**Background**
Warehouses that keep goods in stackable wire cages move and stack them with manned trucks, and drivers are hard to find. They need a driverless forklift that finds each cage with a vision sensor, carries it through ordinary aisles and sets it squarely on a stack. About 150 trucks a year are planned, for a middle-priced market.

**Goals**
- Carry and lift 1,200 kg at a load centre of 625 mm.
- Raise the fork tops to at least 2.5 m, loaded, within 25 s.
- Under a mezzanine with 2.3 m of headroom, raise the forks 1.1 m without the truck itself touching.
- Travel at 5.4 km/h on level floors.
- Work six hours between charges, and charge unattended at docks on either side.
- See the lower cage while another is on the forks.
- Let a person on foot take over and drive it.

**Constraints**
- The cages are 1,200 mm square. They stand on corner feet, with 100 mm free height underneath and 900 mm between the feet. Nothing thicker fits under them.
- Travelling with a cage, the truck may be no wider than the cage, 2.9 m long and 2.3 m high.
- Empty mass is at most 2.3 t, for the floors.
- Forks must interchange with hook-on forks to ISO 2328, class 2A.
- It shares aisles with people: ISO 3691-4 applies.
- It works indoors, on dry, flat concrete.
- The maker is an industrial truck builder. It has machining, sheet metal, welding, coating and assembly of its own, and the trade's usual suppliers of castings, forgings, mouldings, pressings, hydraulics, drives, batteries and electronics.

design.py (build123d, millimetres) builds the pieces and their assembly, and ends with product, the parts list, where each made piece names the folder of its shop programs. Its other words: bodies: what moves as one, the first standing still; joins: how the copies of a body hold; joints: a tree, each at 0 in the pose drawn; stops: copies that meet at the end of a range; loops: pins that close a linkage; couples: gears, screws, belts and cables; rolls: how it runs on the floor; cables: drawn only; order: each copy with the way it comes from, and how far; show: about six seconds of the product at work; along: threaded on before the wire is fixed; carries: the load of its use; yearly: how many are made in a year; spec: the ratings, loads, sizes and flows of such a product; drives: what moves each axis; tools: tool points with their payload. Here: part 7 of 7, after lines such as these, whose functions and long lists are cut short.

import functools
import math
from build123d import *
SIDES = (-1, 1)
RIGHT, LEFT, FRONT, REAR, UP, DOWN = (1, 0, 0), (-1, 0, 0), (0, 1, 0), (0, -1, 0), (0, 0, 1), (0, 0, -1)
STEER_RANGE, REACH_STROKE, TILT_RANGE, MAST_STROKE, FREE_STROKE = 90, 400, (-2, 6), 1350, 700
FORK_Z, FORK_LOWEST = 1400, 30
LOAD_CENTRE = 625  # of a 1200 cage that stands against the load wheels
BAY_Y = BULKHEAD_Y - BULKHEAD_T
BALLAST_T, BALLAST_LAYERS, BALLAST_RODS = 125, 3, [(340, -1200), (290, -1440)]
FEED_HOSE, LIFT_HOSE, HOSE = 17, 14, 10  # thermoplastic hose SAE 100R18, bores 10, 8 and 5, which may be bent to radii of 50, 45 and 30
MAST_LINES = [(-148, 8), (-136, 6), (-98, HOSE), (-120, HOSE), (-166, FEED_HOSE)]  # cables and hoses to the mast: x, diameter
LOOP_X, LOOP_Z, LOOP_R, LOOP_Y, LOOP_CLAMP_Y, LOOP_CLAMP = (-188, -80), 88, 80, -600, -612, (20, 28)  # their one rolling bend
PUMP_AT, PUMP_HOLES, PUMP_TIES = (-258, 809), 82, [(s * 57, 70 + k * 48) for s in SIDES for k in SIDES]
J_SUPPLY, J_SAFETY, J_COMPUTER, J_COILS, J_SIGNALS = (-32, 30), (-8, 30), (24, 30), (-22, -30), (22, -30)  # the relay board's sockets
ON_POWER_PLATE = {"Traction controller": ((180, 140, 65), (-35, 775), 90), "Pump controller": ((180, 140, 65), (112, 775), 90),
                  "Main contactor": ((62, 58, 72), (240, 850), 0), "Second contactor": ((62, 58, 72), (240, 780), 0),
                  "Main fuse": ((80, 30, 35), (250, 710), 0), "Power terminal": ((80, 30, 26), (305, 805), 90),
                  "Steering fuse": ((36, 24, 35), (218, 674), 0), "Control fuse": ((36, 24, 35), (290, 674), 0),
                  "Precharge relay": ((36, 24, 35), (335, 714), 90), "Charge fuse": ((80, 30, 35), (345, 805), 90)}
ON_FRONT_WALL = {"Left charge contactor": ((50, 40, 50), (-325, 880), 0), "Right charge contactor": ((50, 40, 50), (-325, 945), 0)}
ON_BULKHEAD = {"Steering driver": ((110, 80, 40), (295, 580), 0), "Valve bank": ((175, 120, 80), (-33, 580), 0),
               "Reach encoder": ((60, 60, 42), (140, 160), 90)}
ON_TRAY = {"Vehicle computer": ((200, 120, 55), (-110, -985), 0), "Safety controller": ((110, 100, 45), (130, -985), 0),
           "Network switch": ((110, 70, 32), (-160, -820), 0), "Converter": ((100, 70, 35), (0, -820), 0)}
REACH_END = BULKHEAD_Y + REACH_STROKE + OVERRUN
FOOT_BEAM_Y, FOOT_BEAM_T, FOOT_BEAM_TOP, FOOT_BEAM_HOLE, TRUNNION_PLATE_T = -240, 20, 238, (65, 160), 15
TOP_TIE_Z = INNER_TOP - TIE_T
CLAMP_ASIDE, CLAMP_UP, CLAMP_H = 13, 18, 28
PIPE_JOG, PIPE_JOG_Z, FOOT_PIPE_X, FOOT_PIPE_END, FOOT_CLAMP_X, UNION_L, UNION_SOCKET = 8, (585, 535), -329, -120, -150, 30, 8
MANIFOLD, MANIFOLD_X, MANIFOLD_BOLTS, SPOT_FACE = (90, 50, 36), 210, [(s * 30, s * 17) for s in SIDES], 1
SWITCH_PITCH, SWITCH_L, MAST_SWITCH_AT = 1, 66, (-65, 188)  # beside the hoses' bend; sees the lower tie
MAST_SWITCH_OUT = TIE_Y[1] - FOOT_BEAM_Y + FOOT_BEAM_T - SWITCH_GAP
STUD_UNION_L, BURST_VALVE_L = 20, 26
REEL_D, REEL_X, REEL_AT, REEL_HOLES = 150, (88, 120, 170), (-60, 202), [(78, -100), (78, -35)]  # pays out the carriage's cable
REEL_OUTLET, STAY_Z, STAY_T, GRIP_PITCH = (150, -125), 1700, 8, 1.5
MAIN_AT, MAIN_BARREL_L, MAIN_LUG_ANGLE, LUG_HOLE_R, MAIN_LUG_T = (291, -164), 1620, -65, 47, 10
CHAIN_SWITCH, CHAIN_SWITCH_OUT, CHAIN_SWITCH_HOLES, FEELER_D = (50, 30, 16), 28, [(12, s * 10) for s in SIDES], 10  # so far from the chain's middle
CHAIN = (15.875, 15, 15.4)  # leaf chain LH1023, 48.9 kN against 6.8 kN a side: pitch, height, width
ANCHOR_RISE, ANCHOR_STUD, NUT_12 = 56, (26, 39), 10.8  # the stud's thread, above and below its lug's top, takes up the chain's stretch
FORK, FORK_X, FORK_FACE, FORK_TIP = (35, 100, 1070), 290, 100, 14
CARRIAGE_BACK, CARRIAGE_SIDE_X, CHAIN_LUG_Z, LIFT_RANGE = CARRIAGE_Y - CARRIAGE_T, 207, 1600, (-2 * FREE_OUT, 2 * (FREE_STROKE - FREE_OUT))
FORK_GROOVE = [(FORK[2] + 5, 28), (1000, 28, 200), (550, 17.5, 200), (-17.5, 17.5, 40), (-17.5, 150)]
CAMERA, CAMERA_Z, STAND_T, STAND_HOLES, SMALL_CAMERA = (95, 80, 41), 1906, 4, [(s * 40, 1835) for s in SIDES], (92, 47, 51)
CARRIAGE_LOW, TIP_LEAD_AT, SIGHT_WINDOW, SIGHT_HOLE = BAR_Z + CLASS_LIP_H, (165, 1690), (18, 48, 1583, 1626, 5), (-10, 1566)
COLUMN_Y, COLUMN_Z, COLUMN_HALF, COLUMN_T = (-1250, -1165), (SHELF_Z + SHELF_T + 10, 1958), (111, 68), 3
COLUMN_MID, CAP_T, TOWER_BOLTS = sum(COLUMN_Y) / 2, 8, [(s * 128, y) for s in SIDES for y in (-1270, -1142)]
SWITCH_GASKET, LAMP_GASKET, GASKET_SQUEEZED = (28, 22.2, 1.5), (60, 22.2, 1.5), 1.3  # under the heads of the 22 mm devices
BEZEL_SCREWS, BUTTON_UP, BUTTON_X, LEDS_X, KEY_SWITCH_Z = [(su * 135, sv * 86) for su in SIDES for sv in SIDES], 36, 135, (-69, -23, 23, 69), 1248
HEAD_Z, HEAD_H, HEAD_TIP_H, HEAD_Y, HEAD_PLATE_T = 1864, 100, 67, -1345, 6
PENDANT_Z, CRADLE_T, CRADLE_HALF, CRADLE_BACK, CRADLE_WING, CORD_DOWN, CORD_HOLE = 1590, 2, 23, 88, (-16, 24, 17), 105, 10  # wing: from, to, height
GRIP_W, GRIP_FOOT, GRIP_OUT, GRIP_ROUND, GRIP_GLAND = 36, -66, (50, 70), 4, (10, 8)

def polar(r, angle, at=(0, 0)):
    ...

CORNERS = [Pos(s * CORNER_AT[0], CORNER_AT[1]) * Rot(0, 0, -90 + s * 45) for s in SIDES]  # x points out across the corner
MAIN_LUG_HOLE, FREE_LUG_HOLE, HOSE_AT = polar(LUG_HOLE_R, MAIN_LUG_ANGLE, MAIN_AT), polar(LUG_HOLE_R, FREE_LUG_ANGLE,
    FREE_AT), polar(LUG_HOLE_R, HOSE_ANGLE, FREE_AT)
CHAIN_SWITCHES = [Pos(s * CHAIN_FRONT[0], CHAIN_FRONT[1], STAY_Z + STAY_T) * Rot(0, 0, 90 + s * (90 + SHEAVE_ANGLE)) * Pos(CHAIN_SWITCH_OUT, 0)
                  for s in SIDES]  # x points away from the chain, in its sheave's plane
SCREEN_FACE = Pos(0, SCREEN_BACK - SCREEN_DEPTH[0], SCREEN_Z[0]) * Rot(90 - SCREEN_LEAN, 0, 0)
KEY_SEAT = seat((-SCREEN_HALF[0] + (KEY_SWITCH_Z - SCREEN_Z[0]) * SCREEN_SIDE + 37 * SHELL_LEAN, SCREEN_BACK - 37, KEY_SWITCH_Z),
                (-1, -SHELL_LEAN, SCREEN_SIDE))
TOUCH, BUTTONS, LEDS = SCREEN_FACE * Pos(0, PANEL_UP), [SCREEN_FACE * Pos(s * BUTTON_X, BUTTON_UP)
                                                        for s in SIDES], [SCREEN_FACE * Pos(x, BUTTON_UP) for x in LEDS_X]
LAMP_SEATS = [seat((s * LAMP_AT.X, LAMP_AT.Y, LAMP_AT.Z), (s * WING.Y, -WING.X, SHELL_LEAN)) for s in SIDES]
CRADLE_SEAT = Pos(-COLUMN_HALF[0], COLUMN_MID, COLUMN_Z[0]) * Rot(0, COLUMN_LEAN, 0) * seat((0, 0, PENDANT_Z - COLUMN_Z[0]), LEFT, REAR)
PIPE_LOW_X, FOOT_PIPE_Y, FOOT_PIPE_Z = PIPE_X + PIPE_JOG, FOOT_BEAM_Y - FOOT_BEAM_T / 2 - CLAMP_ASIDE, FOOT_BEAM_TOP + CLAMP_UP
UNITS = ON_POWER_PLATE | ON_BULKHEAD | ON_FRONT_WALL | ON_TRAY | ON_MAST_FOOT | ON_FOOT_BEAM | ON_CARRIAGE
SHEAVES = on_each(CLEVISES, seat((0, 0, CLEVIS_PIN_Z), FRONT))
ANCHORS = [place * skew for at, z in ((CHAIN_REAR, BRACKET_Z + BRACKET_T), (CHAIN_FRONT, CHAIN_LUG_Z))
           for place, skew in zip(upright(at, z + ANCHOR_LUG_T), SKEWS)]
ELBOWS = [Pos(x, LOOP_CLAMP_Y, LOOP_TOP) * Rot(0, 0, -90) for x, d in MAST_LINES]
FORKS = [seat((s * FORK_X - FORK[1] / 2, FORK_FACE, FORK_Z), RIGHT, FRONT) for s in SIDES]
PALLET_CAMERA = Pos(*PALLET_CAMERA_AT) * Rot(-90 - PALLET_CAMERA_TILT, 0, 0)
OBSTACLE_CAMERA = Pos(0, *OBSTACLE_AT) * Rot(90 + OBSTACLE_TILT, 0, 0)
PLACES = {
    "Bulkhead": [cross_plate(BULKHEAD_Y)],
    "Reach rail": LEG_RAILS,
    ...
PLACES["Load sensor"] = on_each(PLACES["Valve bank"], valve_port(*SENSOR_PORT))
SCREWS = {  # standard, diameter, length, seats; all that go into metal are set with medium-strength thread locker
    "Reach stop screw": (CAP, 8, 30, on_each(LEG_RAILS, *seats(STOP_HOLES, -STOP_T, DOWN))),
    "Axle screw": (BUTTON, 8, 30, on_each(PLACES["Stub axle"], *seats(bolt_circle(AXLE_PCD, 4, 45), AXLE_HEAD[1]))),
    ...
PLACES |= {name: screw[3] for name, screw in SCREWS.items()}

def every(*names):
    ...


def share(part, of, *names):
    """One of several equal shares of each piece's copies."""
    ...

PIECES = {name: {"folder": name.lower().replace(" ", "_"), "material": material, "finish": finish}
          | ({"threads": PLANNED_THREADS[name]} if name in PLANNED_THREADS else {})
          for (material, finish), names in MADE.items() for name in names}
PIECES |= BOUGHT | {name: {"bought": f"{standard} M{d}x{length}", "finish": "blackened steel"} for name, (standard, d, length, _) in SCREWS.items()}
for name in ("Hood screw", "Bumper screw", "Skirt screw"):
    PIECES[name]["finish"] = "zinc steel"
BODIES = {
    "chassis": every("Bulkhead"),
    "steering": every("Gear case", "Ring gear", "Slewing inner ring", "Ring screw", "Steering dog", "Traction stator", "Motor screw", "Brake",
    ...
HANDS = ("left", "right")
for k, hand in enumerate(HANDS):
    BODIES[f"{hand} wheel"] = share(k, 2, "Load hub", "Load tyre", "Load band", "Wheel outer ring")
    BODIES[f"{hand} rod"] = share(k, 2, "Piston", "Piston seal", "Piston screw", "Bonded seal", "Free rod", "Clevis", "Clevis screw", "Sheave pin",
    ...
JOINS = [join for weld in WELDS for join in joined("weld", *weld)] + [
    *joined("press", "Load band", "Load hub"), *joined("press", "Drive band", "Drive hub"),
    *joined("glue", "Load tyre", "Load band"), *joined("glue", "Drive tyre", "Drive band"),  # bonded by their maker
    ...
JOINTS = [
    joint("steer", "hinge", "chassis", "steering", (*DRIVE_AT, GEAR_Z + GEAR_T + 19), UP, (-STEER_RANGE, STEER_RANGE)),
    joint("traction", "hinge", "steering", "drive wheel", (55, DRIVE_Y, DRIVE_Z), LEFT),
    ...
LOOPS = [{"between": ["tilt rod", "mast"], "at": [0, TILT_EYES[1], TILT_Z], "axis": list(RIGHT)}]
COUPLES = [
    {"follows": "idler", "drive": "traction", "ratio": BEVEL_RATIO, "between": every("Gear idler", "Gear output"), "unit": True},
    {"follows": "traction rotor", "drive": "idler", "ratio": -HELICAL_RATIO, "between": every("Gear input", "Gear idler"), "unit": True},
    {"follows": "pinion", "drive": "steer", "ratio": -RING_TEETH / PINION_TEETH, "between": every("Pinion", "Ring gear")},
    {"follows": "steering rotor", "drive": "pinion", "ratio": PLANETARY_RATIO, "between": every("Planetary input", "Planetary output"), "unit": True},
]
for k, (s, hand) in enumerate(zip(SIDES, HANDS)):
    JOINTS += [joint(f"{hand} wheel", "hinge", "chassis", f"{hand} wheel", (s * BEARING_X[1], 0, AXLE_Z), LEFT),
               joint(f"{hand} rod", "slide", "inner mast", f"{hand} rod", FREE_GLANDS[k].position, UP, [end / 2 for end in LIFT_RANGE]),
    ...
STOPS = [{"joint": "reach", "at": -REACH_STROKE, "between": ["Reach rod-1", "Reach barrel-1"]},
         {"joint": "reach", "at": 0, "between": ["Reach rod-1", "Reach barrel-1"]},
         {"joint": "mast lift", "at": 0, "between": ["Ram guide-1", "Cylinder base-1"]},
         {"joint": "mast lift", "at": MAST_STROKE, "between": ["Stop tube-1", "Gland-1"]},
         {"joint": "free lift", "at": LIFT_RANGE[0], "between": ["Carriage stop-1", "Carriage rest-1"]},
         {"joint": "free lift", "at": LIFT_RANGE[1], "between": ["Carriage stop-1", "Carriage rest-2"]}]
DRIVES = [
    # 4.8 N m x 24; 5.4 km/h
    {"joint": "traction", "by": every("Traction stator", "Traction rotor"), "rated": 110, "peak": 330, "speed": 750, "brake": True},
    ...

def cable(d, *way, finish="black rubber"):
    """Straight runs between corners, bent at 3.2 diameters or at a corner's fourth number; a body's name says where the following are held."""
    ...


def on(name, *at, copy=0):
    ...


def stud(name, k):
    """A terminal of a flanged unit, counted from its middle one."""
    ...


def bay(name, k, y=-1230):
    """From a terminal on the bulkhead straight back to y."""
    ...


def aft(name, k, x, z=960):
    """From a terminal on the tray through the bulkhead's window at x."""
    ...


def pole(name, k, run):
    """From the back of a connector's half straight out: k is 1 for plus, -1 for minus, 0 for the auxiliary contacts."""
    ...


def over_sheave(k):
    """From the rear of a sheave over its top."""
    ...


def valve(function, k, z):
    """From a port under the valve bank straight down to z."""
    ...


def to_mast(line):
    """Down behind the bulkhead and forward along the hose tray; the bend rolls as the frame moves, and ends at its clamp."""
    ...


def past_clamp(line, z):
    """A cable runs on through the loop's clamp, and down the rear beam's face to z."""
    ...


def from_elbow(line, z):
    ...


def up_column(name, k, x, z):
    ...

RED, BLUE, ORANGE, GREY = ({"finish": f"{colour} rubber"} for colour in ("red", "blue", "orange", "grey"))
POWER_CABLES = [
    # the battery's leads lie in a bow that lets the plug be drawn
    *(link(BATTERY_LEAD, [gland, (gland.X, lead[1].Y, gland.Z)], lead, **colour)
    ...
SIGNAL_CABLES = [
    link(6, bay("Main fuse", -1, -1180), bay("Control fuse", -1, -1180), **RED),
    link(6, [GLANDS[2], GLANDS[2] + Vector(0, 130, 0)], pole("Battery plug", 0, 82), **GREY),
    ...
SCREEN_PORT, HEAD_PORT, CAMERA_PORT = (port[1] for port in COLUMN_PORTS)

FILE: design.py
TOWER_CABLES = [
    cable(6, *up_column("Network switch", 0, -40, COLUMN_Z[1] - 30), (-5, COLUMN_MID, COLUMN_Z[1] + CAP_T), **GREY),
    cable(6, *up_column("Network switch", -1, -20, CAMERA_PORT), (0, -1268, CAMERA_PORT),
          *(OBSTACLE_CAMERA * Pos(0, -10, -SMALL_CAMERA[2] / 2 - back) for back in (20, 0)), **GREY),
    cable(6, *up_column("Vehicle computer", 0, 0, SCREEN_PORT), TOUCH * Pos(0, 0, -30), **GREY),
    *(cable(4, *up_column("Safety controller", 0, x, SCREEN_PORT - 10), (x / 8, -1268, SCREEN_PORT - 10), button * Pos(0, 0, -62),
            button * Pos(0, 0, GASKET_SQUEEZED - 30)) for x, button in zip((-60, 60), BUTTONS)),
    # the key's first pole lies between the control fuse and the converter; its second wakes the battery
    *(cable(5, *start, (x, COLUMN_MID, 960), (x, COLUMN_MID, 1100), (x / 8, COLUMN_MID, z - 90), (x / 8, COLUMN_MID, z), (x / 8, -1268, z),
            (-100, -1268, z - 100), KEY_SEAT * Pos(0, 0, -60), KEY_SEAT * Pos(0, 0, GASKET_SQUEEZED - 30), **RED) for start, x, z in (
        ([*bay("Control fuse", 1, -1262), (300, -1262, 930), (110, -1262, 930)], 70, SCREEN_PORT + 12),
        (aft("Converter", -1, -50), -50, SCREEN_PORT + 6),
        ([*pole("Battery socket", 0, 60), (280, -1140, 960), (-30, -1140, 960)], -30, SCREEN_PORT + 12))),
    *(cable(3, TOUCH * Pos(x, -80, -20), SCREEN_FACE * Pos(x, BUTTON_UP, -32), SCREEN_FACE * Pos(x, BUTTON_UP, -14)) for x in LEDS_X),
    *(cable(4, *up_column("Relay board", J_SIGNALS, 30 + s * 10, HEAD_PORT), (4, -1280, HEAD_PORT), (s * 150, -1280, HEAD_PORT),
            lamp * Pos(0, 0, -48), lamp * Pos(0, 0, GASKET_SQUEEZED - 30)) for s, lamp in zip(SIDES, LAMP_SEATS)),
    cable(4, *up_column("Vehicle computer", 1, 50, HEAD_PORT + 7), (6, -1292, HEAD_PORT + 7), on("Speaker", 0, 27, HEAD_H / 2),
          on("Speaker", 0, 4, HEAD_H / 2)),
    cable(5, *aft("Safety controller", -1, -70), (-70, COLUMN_MID, 960), CRADLE_SEAT * Pos(0, -CORD_DOWN, -25),
          on("Pendant gland", 0, 0, CORD_DOWN + GRIP_FOOT), on("Pendant gland", 0, 0, GRIP_GLAND[1])),
]
MAST_CABLES = [
    # from the reach frame to the mast, cables and lift hose lie in a wide bow, which takes up the tilt
    cable(8, *aft("Network switch", 0, -112), (-112, -1262, 960), (-112, -1262, 480), (-148, -1215, 412), (-148, -1140, 412), *to_mast(0),
          *past_clamp(0, 136), (40, -648, 136, 90), (150, -540, 145, 90), (150, -420, 160, 90), "mast",
          (FOOT_BEAM_HOLE[0], -330, FOOT_BEAM_HOLE[1], 60), (FOOT_BEAM_HOLE[0], -160, FOOT_BEAM_HOLE[1]), (45, *REEL_AT), (REEL_X[0], *REEL_AT)),
    # the reel keeps this one taut over both lifts
    cable(8, "mast", (*REEL_OUTLET, REEL_AT[1] + 60), "carriage", (*REEL_OUTLET, STAY_Z - 40), (*REEL_OUTLET, STAY_Z + 80), (52, -100, 1780),
          *bay("Carriage box", 2, -90)[::-1]),
    cable(6, *aft("Safety controller", -1, -102), (-102, -1268, 960), (-102, -1268, 480), (-136, -1215, 412), (-136, -1140, 412), *to_mast(1),
          *past_clamp(1, 148), (30, -648, 148, 90), (135, -540, 160, 90), (170, -440, 185, 90), "mast", (130, -340, 200, 60), stud("Inclinometer", 0)),
    cable(4, "mast", stud("Inclinometer", 0), (130, -298, 200), (130, -298, 155),
          *((MAST_SWITCH_AT[0], -320, z) for z in (155, MAST_SWITCH_AT[1])), on("Mast switch", 0, 0, SWITCH_L - MAST_SWITCH_OUT)),
    cable(4, "mast", stud("Inclinometer", 1), (145, -300, 200), (FOOT_BEAM_HOLE[0] - 7, -300, FOOT_BEAM_HOLE[1]),
          (FOOT_BEAM_HOLE[0] - 7, -190, FOOT_BEAM_HOLE[1]), *(on("Height encoder", *p, 15) for p in ((-60, -100), (0, -100), (0, -40)))),
    cable(6, "carriage", on("Stacking camera", 0, -CAMERA[1] / 2, 20), (0, -82, CAMERA_Z + 20), (0, -82, 1745), stud("Carriage box", 0), **GREY),
    cable(6, "carriage", PALLET_CAMERA * Pos(26, 0, -SMALL_CAMERA[2] / 2), PALLET_CAMERA * Pos(26, 0, -44),
          (26, 10, 1560), (26, -72, 1680), (26, -72, 1745), stud("Carriage box", 1), **GREY),
    *(cable(5, "carriage", *(switch * Pos(CHAIN_SWITCH[0] + run, 0, CHAIN_SWITCH[2] / 2) for run in (0, 55)),
            (s * UNITS["Carriage box"][0][0] / 2, -22, STAY_Z + STAY_T + CHAIN_SWITCH[2] / 2)) for s, switch in zip(SIDES, CHAIN_SWITCHES)),
    *(cable(3, "carriage", *((*(fork * Pos(*p[:2], FORK[1] - 4)).position, *p[2:])
                             for p in [(FORK[2] - 36, FORK_GROOVE[0][1]), *FORK_GROOVE[1:4], (-17.5, 140)]),
            fork * Pos(-17.5, 150, FORK[1] + 8),
            fork * Pos(-43, 180, FORK[1] + 8), *((s * TIP_LEAD_AT[0], y, TIP_LEAD_AT[1]) for y in (57, 10)), (s * 55, 10, 1675), (s * 55, 10, 1705))
      for s, fork in zip(SIDES, FORKS)),
]
LEFT_DROP = on("Burst valve", 0, 0, BURST_VALVE_L + 46)

HOSES = [
    *(cable(FEED_HOSE, on("Pump block", 90, 0, z), (-114, BAY_Y - z, PUMP_AT[1]), *way)
      for z, way in ((45, [(-114, -1150, 640)]), (100, [(-103, -1240, 545), (-103, -1177, 545)]))),
    *(cable(HOSE, *valve(hand, k, z), (port.X, valve(hand, k, z)[0].Y, z), (port.X, port.Y, z), port)
      for j, hand in enumerate(HANDS) for k, z in enumerate((433, 457)) for port in [on("Port union", 0, 0, STUD_UNION_L, copy=1 + 2 * j + k)]),
    *(cable(MAST_LINES[line][1], *valve(function, k, 400), *to_mast(line), ELBOWS[line] * Pos(-LOOP_CLAMP[0] / 2 - 2, 0, 0))
      for function, k, line in (("tilt", 0, 2), ("tilt", 1, 3), ("lift", 0, 4))),
    cable(HOSE, *from_elbow(2, 176), "tilt barrel", on("Tilt barrel", -98, 0, 55), on("Tilt barrel", -42, 0, 55)),
    cable(HOSE, *from_elbow(3, 163), (-70, -560, 163), "tilt barrel", on("Tilt barrel", -82, 0, 190), on("Tilt barrel", -42, 0, 190)),
    cable(FEED_HOSE, *from_elbow(4, 118), (50, -638, 118, 100), (178, -530, 170, 100), (178, -380, 240, 100), "mast",
          (70, FOOT_PIPE_Y, FOOT_PIPE_Z, 100), on("Pipe union", 0, 0, UNION_L, copy=1)),
    cable(LIFT_HOSE, "mast", on("Long union", 0, 0, 2 * STUD_UNION_L), on("Long union", 0, 0, 90), (MANIFOLD_X, FOOT_PIPE_Y, FOOT_PIPE_Z),
          on("Hose clamp", 32, CLAMP_ASIDE, CLAMP_UP), (0, FOOT_PIPE_Y, 320),
          (LEFT_DROP.X, LEFT_DROP.Y, 320), LEFT_DROP, on("Burst valve", 0, 0, BURST_VALVE_L)),
    *(cable(LIFT_HOSE, "inner mast", *((s * x, y, z) for x, y, z in ((*HOSE_AT, TOP_TIE_Z - 5), (*HOSE_AT, 470), (125, -208, 330))),
            on("Burst valve", 0, 0, 78, copy=k), on("Burst valve", 0, 0, BURST_VALVE_L, copy=k)) for k, s in enumerate(SIDES, 2)),
]
LIFT_CHAINS = [cable(CHAIN[1], "inner mast", ANCHORS[k] * Pos(0, 0, ANCHOR_RISE), *over_sheave(k), "carriage",
                     ANCHORS[k + 2] * Pos(0, 0, ANCHOR_RISE), finish="blackened steel") for k in range(2)]
WIRE_EXIT = on("Height encoder", -21, 34, 92)
DRAW_WIRES = [cable(1, on("Reach encoder", 0, 0, 0), "reach frame",
                    (ON_BULKHEAD["Reach encoder"][1][0], REACH_END, ON_BULKHEAD["Reach encoder"][1][1]), finish="steel"),
              cable(1, "mast", WIRE_EXIT, "carriage", (WIRE_EXIT.X, WIRE_EXIT.Y, CHAIN_LUG_Z), finish="steel")]

# ---------------------------------------------------------------- order of assembly

def put(what, way=UP, travel=60, **more):
    return [{"put": every(what) if isinstance(what, str) else what, "from": list(way), "travel": travel} | more]


def moved(what, *moves):
    return [{"put": every(what) if isinstance(what, str) else what, "path": [list(move) for move in moves]}]


def by_axis(name, travel, copies=None):
    """Each copy comes along its own z axis; parallel ones share a step."""
    ways = {}
    for copy, place in zip(every(name), PLACES[name]):
        if copies is None or copy in copies:
            ways.setdefault(tuple(round(c * math.copysign(1, travel), 4) for c in Plane(place).z_dir), []).append(copy)
    return [step for way, some in ways.items() for step in put(some, way, abs(travel))]


def screwed(*names, copies=None):
    return [step for name in names for step in by_axis(name, SCREWS[name][2] + 2, copies)]


def sideways(name, travel=60):
    return put(share(0, 2, name), LEFT, travel) + put(share(1, 2, name), RIGHT, travel)


def group(name, *steps):
    return [{"group": name, "steps": sum(steps, [])}]


def laid(what):
    return [{"put": every(what) if isinstance(what, str) else what}]


def load_wheel(k):
    s, of = SIDES[k], lambda *names: share(k, 2, *names)
    ring = lambda j: [f"Wheel inner ring-{2 * k + j}", f"Wheel outer ring-{2 * k + j}"]
    return (group(f"{HANDS[k]} wheel", laid(of("Load hub")), put(of("Load tyre", "Load band"), (s, 0, 0), 100), put(ring(1), (-s, 0, 0), 40),
                  put(of("Bearing spacer"), (s, 0, 0), 70), put(ring(2), (s, 0, 0), 30),
                  put(of("Axle collar"), (s, 0, 0), 15))
            + put([f"@{HANDS[k]} wheel"], FRONT, 300) + put(of("Stub axle"), (s, 0, 0), 130) + put(of("Axle locknut"), (-s, 0, 0), 25))


def cylinder(k):
    """A lift cylinder: 0 and 1 are the rams, 2 and 3 the free-lift pair."""
    of, one = lambda *names: share(k, 4, *names), lambda *names: share(k % 2, 2, *names)
    barrel, lug, rod, head, screw = ("Ram barrel", "Ram lug", "Ram rod", "Ram guide", "Hollow screw") if k < 2 else ("Free barrel", "Anchor lug",
        "Free rod", "Piston", "Piston screw")
    lug_way = Vector(*polar(1, MAIN_LUG_ANGLE if k < 2 else -95))
    return group(f"cylinder {k + 1}", laid(one(barrel)), put(of("Cylinder base"), DOWN, 15),
                 put(one(lug), (SIDES[k % 2] * lug_way.X, lug_way.Y, 0), 40),
                 group(f"rod {k + 1}", laid(one(head)), put(one("Stop tube" if k < 2 else "Piston seal"), UP if k < 2 else DOWN, 20),
                       put(one(rod), UP, 200), put(one("Bonded seal"), DOWN, 20) if k > 1 else [], put(one(screw), DOWN, 40),
                       put(of("Guide band"), DOWN, 35)),
                 put([f"@rod {k + 1}"], UP, 1650 if k < 2 else 120),
                 # the rod seal goes in folded to a kidney and springs open in its groove
                 group(f"gland {k + 1}", laid(of("Gland")), put(of("Rod band"), DOWN, 20), put(of("Rod seal"), UP, 20), put(of("Wiper"), UP, 15),
                       put(of("Gland O-ring"), DOWN, 15)), put([f"@gland {k + 1}"], UP, 260 if k < 2 else 780),
                 put(one("Bleed seal"), REAR, 10) + put(one("Bleed plug"), REAR, 16) + put(one("Banjo seal"), UP, 10) + put(one("Rod banjo"), UP, 30)
                 if k < 2 else put(one("Breather"), REAR, 14) + by_axis("Burst valve", 18, of("Burst valve")) + sheave_head(k - 2))


def sheave_head(k):
    of, way = lambda *names: share(k, 2, *names), Plane(SHEAVES[k]).z_dir
    return (put(of("Clevis"), UP, 20) + put(of("Clevis screw"), UP, 140)
            + group(f"sheave {k + 1}", laid(of("Sheave")), put(of("Sheave inner ring", "Sheave outer ring"), way, 35),
                    put(of("Sheave spacer"), -way, 15)) + put([f"@sheave {k + 1}"], UP, 95) + put(of("Sheave pin"), -way, 65)
            + put(of("Sheave circlip"), way, 10) + put(of("Chain keeper"), UP, 10) + screwed("Keeper screw", copies=of("Keeper screw")))


CHASSIS_STEPS = (
    laid("Bulkhead") + put("Reach rail", FRONT) + sideways("Leg plate") + put("Sill") + put("Battery floor") + put("Battery guide")
    + put("Hose tray", FRONT) + put("Front wall") + put("Tray rail") + put("Plug shelf", RIGHT)
    + put("Rear floor", REAR, 240) + put("Deck web")
    + put("Drive deck") + put("Steering stop", DOWN) + put("Skirt", REAR, 320) + put("Scanner post", UP, 30) + sideways("Scanner plate")
    + put("Shelf") + put("Button stand") + put("Shelf gusset", DOWN) + put("Hood tab", DOWN) + put("Cover strap", FRONT)
    + sideways("Wheel block") + sideways("Wheel cheek") + put("Wheel guard")
    + put("Cable entry", REAR, 30) + put("Reach encoder", DOWN, 140) + moved(every("Bulkhead unit screw")[6:], (0, -60, 0), (0, 0, -160)))
DRIVE_STEPS = (
    group("drive wheel", laid("Drive hub"), put(every("Drive tyre", "Drive band"), LEFT, 90))
    + group("drive unit", laid(every("Gear case", "Gear output", "Gear idler", "Gear input")), put("Ring gear", UP, 110),
            put(every("Slewing inner ring", "Slewing outer ring"), UP, 80),
            screwed("Ring screw", "Steering dog"), put(["@drive wheel"], LEFT, 170), screwed("Wheel screw"))
    + put(["@drive unit"], DOWN, 360) + by_axis("Deck screw", 80) + put("Home switch")
    + [step for k in range(BALLAST_LAYERS) for step in put(every("Ballast")[k::BALLAST_LAYERS], UP, 320 - k * BALLAST_T)]
    + put("Ballast rod", UP, 425) + put("Ballast washer", UP, 35) + put("Ballast nut", UP, 35)
    + put(every("Steering driver", "Valve bank"), REAR) + screwed("Bulkhead unit screw", copies=every("Bulkhead unit screw")[:6])
    + put("Load sensor", DOWN, 15)
    + group("steering gear", laid(every("Planetary case", "Planetary output", "Planetary input")), put("Pinion key", RIGHT, 10),
            put("Pinion", DOWN, 50), put("Pinion washer", DOWN, 10), screwed("Pinion screw"))
    + put(["@steering gear"], UP, 120) + by_axis("Planetary screw", 140) + put(every("Steering stator", "Steering rotor"), UP, 30)
    + by_axis("Servo screw", 140)
    + put(every("Traction stator", "Traction rotor")) + by_axis("Motor screw", 270)
    + put(every("Brake", "Brake disc"), UP, 70) + screwed("Brake screw")
    + put(every("Traction encoder", "Encoder disc"), UP, 25) + screwed("Encoder screw"))
REACH_STEPS = (
    sum((group(f"{hand} reach cylinder", laid(share(k, 2, "Reach barrel", "Reach rod")), by_axis("Swing block", -25, share(k, 2, "Swing block")))
         + put([f"@{hand} reach cylinder"], FRONT, 220) for k, hand in enumerate(HANDS)), []) + screwed("Swing screw")
    + moved(every("Port union")[1:], (0, 0, 340), (0, -450, 0))
    + group("reach frame", laid("Cross plate"), sideways("Reach side"), put("Reach lug", REAR), put("Rear beam", REAR),
            put(share(0, 2, "Tilt lug"), FRONT), put("Clamp shelf", FRONT), sideways("Reach roller", 30),
            group("loop clamp", laid("Loop clamp"), put(every("Tilt elbow", "Lift elbow"), REAR, 30)),
            put(["@loop clamp"]), screwed("Loop screw"))
    + put(["@reach frame"], FRONT, 800) + by_axis("Reach pin", 60) + by_axis("Reach circlip", -10)
    + put("Reach stop", FRONT, 20) + screwed("Reach stop screw"))
MAST_STEPS = (
    cylinder(0) + cylinder(1) + cylinder(2) + cylinder(3)
    + group("carriage", laid("Carriage plate"), put("Fork bar", FRONT), put("Carriage side", REAR), put(share(0, 2, "Chain lug", "Cable stay"), RIGHT, 30),
            put(share(1, 2, "Chain lug", "Cable stay"), LEFT, 30), sideways("Roller shim", 5), sideways("Carriage roller", 20),
            put("Cable grip", UP, 15), put("Carriage box", REAR), screwed("Carriage box screw"),
            group("hanger", laid("Camera hanger"), put("Camera skid", DOWN, 20)), put(["@hanger"], DOWN, 20), by_axis("Hanger screw", 100),
            put("Pallet camera", FRONT, 70), screwed("Pallet camera screw"),
            group("camera", laid("Camera stand"), put("Camera guard"), put("Stacking camera", FRONT, 95), screwed("Camera screw")),
            put(["@camera"], REAR), screwed("Stand screw"),
            put(share(1, 2, "Anchor locknut")), put(share(1, 2, "Chain anchor")), put(share(1, 2, "Anchor nut"), DOWN, 30),
            *(put(share(k, 2, "Chain switch", "Chain feeler"), UP, 20) for k in range(2)), screwed("Chain switch screw"))
    + group("inner mast", laid("Inner rail"), put("Lower tie", REAR), put("Top tie", REAR), put("Cylinder bracket", REAR),
            put("Carriage rest", FRONT), sideways("Mast roller", 20),
            put(["@carriage"], UP, 580), sideways("Carriage stop"), screwed("Carriage stop screw"),
            *(moved([f"@cylinder {k}"], (0, 0, 19), (0, -160, 0)) for k in (3, 4)), by_axis("Base washer", 10, share(1, 2, "Base washer")),
            screwed("Base screw", copies=share(1, 2, "Base screw")),
            screwed("Anchor lug screw"), put(share(0, 2, "Anchor locknut")), put(share(0, 2, "Chain anchor")),
            put(share(0, 2, "Anchor nut"), DOWN, 30))
    + group("mast", laid("Foot plate"), put("Outer rail", FRONT), sideways("Foot cheek"), put("Foot beam"), put(share(1, 2, "Tilt lug"), REAR),
            sideways("Trunnion plate"), put("Middle tie", REAR),
            sideways("Trunnion pin", 20), put("Upper tie", REAR, 120), put("Side gusset"), sideways("Band ear"), put("Rear gusset"),
            put("Top band", REAR, 260), put("Pipe stay", LEFT), put("Guide lug", FRONT),
            by_axis("Guide roller", 45), by_axis("Guide nut", 20),
            put(["@cylinder 1", "@cylinder 2"], UP, 1900), by_axis("Base washer", 10, share(0, 2, "Base washer")),
            screwed("Base screw", copies=share(0, 2, "Base screw")), screwed("Ram lug screw"),
            *(moved([f"Mast pad-{k + 1}"], (-2 * s, 0, 0), (0, 0, 200)) for k, s in enumerate(SIDES)), put("Pad washer", REAR, 4),
            screwed("Pad screw"), by_axis("Pad jack", 35), by_axis("Jack nut", 15),
            put("Cable reel", FRONT, 150), screwed("Reel screw"),
            put("Height encoder", FRONT, 80), put("Inclinometer", REAR), screwed("Mast unit screw"), put("Mast switch", REAR, 25),
            put(["@inner mast"], UP, 1960), put("Banjo end", UP, 45), put("Banjo nut", UP, 20), by_axis("Burst valve", 18, share(0, 2, "Burst valve")),
            moved("Branch pipe", (0, -10, 0), (0, 0, 70), (120, 0, 0)),
            group("manifold", laid("Manifold"), by_axis("Feed union", 15), put(["Port union-1"], RIGHT, 15)),
            moved(["@manifold"], (-10, 0, 0), (0, -80, 0)), screwed("Manifold screw"), by_axis("Long union", 60), put("Branch clamp", FRONT, 25),
            put("Feed pipe", LEFT, 20), put(["Pipe union-1"], DOWN, 15), moved("Foot pipe", (0, 0, -10), (-230, 0, 0)),
            put(["Pipe union-2"], RIGHT, 15),
            put(every("Pipe clamp")[:2], REAR, 25), put(every("Pipe clamp")[2:], FRONT, 25), put("Hose clamp", FRONT, 25), screwed("Clamp screw"),
            *(group(f"block {k + 1}", laid([f"Trunnion block-{k + 1}"]), put([f"Trunnion bush-{k + 1}"], (-s, 0, 0), 40),
                    put([f"Grease nipple-{k + 1}"], UP, 10)) + put([f"@block {k + 1}"], (s, 0, 0), 45) for k, s in enumerate(SIDES)))
    + moved(["@mast"], (0, 0, 20), (0, 500, 0)) + by_axis("Trunnion screw", 130) + put(every("Tilt barrel", "Tilt rod"), UP, 150)
    + moved("Tilt pin", (75, 0, 0), (0, 0, 80), (0, -80, 0)) + moved("Tilt circlip", (-10, 0, 0), (0, 0, 80), (0, -80, 0))
    + load_wheel(0) + load_wheel(1) + screwed("Axle screw"))
ELECTRIC_STEPS = (
    group("power unit", laid("Pump block"), put("Pump motor"), put("Pump tank", DOWN), screwed("Pump tie screw"))
    + put(["@power unit"], REAR, 200) + screwed("Pump screw")
    + group("power plate", laid("Power plate"), put(every(*ON_POWER_PLATE), REAR), screwed("Controller screw")) + put(["@power plate"], REAR, 30)
    + screwed("Power plate screw")
    + put(every(*ON_FRONT_WALL), REAR) + screwed("Contactor screw")
    + sum((put(share(k, 2, "Roller track", "Track roller"), RIGHT, 800) for k in range(2)), [])
    + moved("Track screw", (0, 0, 60), (750, 0, 0))
    + put("Battery", RIGHT, 800) + put("Battery catch", FRONT, 25)
    + sum((group(f"{hand} contacts", laid(of("Battery bar")), put(of("Contact carrier"), (s, 0, 0)),
                 put(of("Charging plate", "Charging bar"), (s, 0, 0), 25), put(of("Docking photocell"), (s, 0, 0)),
                 put(of("Charger screw", "Photocell screw"), (-s, 0, 0), 20)) + put([f"@{hand} contacts"], (s, 0, 0), 80)
           for k, (s, hand) in enumerate(zip(SIDES, HANDS)) for of in [functools.partial(share, k, 2)]), [])
    + screwed("Battery bar screw")
    + group("tray", laid("Tray"), put("Board standoff", UP, 15), put(every(*ON_TRAY)), screwed("Tray unit screw"), put("Relay board"),
            screwed("Board screw")) + put(["@tray"], UP, 200) + screwed("Tray screw")
    + put("Charge socket", UP, 90) + put("Battery socket", RIGHT, 140) + screwed("Charge plug screw", "Battery socket screw")
    + put("Charge plug", RIGHT, 140) + moved("Battery plug", (0, 50, 0), (140, 0, 0)))
TOWER_STEPS = (
    group("screen", laid("Screen housing"), put(every("Long screen post", "Short screen post"), FRONT, 85),
          put(share(0, 2, "Insert"), FRONT, 15), by_axis("Status lamp", 20), by_axis("Status nut", 15),
          put(every("Touch panel", "Display"), Plane(TOUCH).z_dir, 35), screwed("Bezel screw"), by_axis("Switch gasket", 5),
          by_axis("Mode switch", 35), by_axis("Reset button", 35), by_axis("Key switch", 35), by_axis("Switch nut", 30))
    + group("head", laid("Head"), put("Head post", DOWN, 105), put(share(1, 2, "Insert"), DOWN, 15),
            by_axis("Lamp gasket", 5), by_axis("Signal lamp", 35), by_axis("Lamp nut", 28))
    + group("tower", laid("Tower foot"), put("Column"), by_axis("Bracket nut", 5), by_axis("Cradle nut", 5), put("Column front", FRONT),
            put("Tower cap"), put("Screen plate", REAR), put("Head plate", REAR, 160),
            put(["@screen"], REAR, 100), screwed("Screen screw"), put("Speaker"), screwed("Speaker screw"),
            put(["@head"], UP, 120), screwed("Head screw"),
            put("Lidar"), screwed("Lidar screw"), put("Camera bracket", REAR, 110), screwed("Bracket screw"), put("Camera grommet", REAR, 12),
            by_axis("Cord grommet", 10), put("Obstacle camera", REAR), screwed("Pivot screw"),
            by_axis("Pendant cradle", 20), screwed("Cradle screw"),
            group("pendant", laid(every("Pendant", "Pendant keys", "Pendant stop", "Pendant button", "Pendant gland")),
                  by_axis("Pendant magnet", -10)),
            put(["@pendant"], Plane(CRADLE_SEAT).z_dir, 30))
    + put(["@tower"]) + screwed("Tower screw"))
COVER_STEPS = (
    sideways("Hood pad", 10) + put("Deck pad", REAR, 10)
    + group("top cover", laid("Top cover"), by_axis("Stop button", 35), by_axis("Stop button nut", 30))
    + moved(["@top cover"], (0, 0, 80), (0, 140, 0)) + screwed("Top cover screw")
    + put("Hood", REAR, 420) + put("Hood washer", REAR, 10) + screwed("Hood screw")
    + sum((group(f"{hand} panel", laid(of("Side panel")), put(of("Panel tab"), (-s, 0, 0)), put(of("Panel pad"), (-s, 0, 0)))
           + put([f"@{hand} panel"], (s, 0, 0), 80)
           for k, (s, hand) in enumerate(zip(SIDES, HANDS)) for of in [functools.partial(share, k, 2)]), [])
    + screwed("Panel screw") + sideways("Panel knob", 30) + put("Service cover", REAR) + screwed("Service screw", "Skirt screw")
    + sum((group(f"{hand} scanner", laid(of("Scanner")), put(of("Scanner guard"), out, 80), put(of("Guard screw"), out, 12))
           + put([f"@{hand} scanner"], out, 120)
           for k, hand in enumerate(HANDS) for of, out in [(functools.partial(share, k, 2), Plane(CORNERS[k]).x_dir)]), []) + screwed("Scanner screw")
    + put("Bumper rail", DOWN, 60) + screwed("Bumper screw") + put("Contact edge", DOWN, 60))
FORK_STEPS = (
    sideways("Fork", 130) + put("Lock pin") + put("Tip photocell", RIGHT, 20)
    + group("backrest", laid("Backrest hoop"), put("Backrest rail", FRONT), put("Backrest bar", FRONT), put("Backrest post", FRONT, 70),
            put("Backrest tab", REAR))
    + put(["@backrest"], FRONT, 120) + screwed("Backrest screw"))

product = {
    "name": "Driverless cage-stacking reach stacker",
    "yearly": 150,
    "pieces": PIECES,
    "bodies": BODIES,
    "joins": JOINS,
    "joints": JOINTS,
    "stops": STOPS,
    "loops": LOOPS,
    "couples": COUPLES,
    "rolls": {"along": list(FRONT), "wheels": [["traction", "Drive tyre-1"], ["left wheel", "Load tyre-1"], ["right wheel", "Load tyre-2"]],
              "driven_by": "traction"},
    "drives": DRIVES,
    "tools": [{"on": "Fork-1", "at": [0, FORK_FACE + LOAD_CENTRE, FORK_Z + FORK[0]], "payload_kg": 1200}],
    "carries": [{"on": every("Fork"), "newtons": 11800}],
    # Power rail: battery 24 V, 265 A when it lifts and drives at once, 460 A for seconds; by 70 mm2 leads and busbars through plug and socket, the
    #   power terminal, 400 A fuse and two 500 A contactors in series to the traction controller (250 A: motor U V W, encoder), the pump controller
    #   (300 A: pump motor, lowering valve, valve bank) and, through a 50 A fuse, the steering driver (60 A peak: servo, its encoder, home switch).
    #   The precharge relay fills the drivers' capacitors from the control fuse, through 10 ohm, before the contactors close.
    # Control rail: from the main fuse through one of 15 A and the key to the converter, 24 V 8 A; on to computer, Ethernet switch, safety controller
    #   and relay board; the data cables carry it on to their devices. The key's second pole works the battery's main relay: off, all is dead.
    # Safety controller, in: both stop buttons, pendant, mode and reset switches, scanners, contact edge, the contactors' mirror contacts (no reset
    #   unless both have opened), traction encoder, steering angle, reach and height encoders, inclinometer, mast switch, load sensor and,
    #   through the cable reel, both chain switches: a slack chain stops lowering, reach and travel.
    #   Out: one channel to each contactor's coil, the brake's coil, safe torque off to the three drivers, precharge, and the relay board.
    #   It switches the scanners' fields by speed and angle, holds 0.3 m/s forks first, with the load up or with the mast out, and stops a lift of over 1320 kg.
    # Computer: CAN to the three drivers and the battery (charge, temperature, warnings); docking sensors, touch panel, speaker;
    #   lamps through the relay board.
    # Charging bars: 150 A through each side's contactor and a 200 A fuse to the power terminal. When the truck stands docked, the safety controller
    #   closes that side's contactor through the relay board; the other side stays dead.
    # Battery change: right panel off; draw charge plug and battery plug, whose auxiliary contacts part the signals too; the right battery bar comes
    #   out with its contacts and their leads.
    "cables": POWER_CABLES + SIGNAL_CABLES + TOWER_CABLES + MAST_CABLES + HOSES + LIFT_CHAINS + DRAW_WIRES,
    "order": CHASSIS_STEPS + DRIVE_STEPS + REACH_STEPS + MAST_STEPS + ELECTRIC_STEPS + TOWER_STEPS + COVER_STEPS + FORK_STEPS,
    "show": [{"move": {"free lift": LIFT_RANGE[0]}, "seconds": 1.2}, {"move": {"traction": 300}, "seconds": 0.8},
             {"move": {"free lift": -1100, "tilt": 4, "reach": -REACH_STROKE}, "seconds": 1},
             {"move": {"steer": 60}, "seconds": 0.5}, {"move": {"steer": 0, "free lift": LIFT_RANGE[1]}, "seconds": 1},
             {"move": {"mast lift": 900, "tilt": 0, "reach": 0}, "seconds": 1.2},
             {"move": {"mast lift": 0, "free lift": 0, "traction": 0}, "seconds": 1}],
    "spec": {"grams": 2030000, "volts": 24, "run_hours": 6,
             "flows": [{"of": "hydraulic oil", "bar": 122, "in": list(on("Pipe union", 0, 0, UNION_L - 3, copy=1)), "out": list(out), "bore": 7}
                       for out in (on("Burst valve", 0, 0, -9, copy=1), on("Long union", 0, 0, 37))]},
}
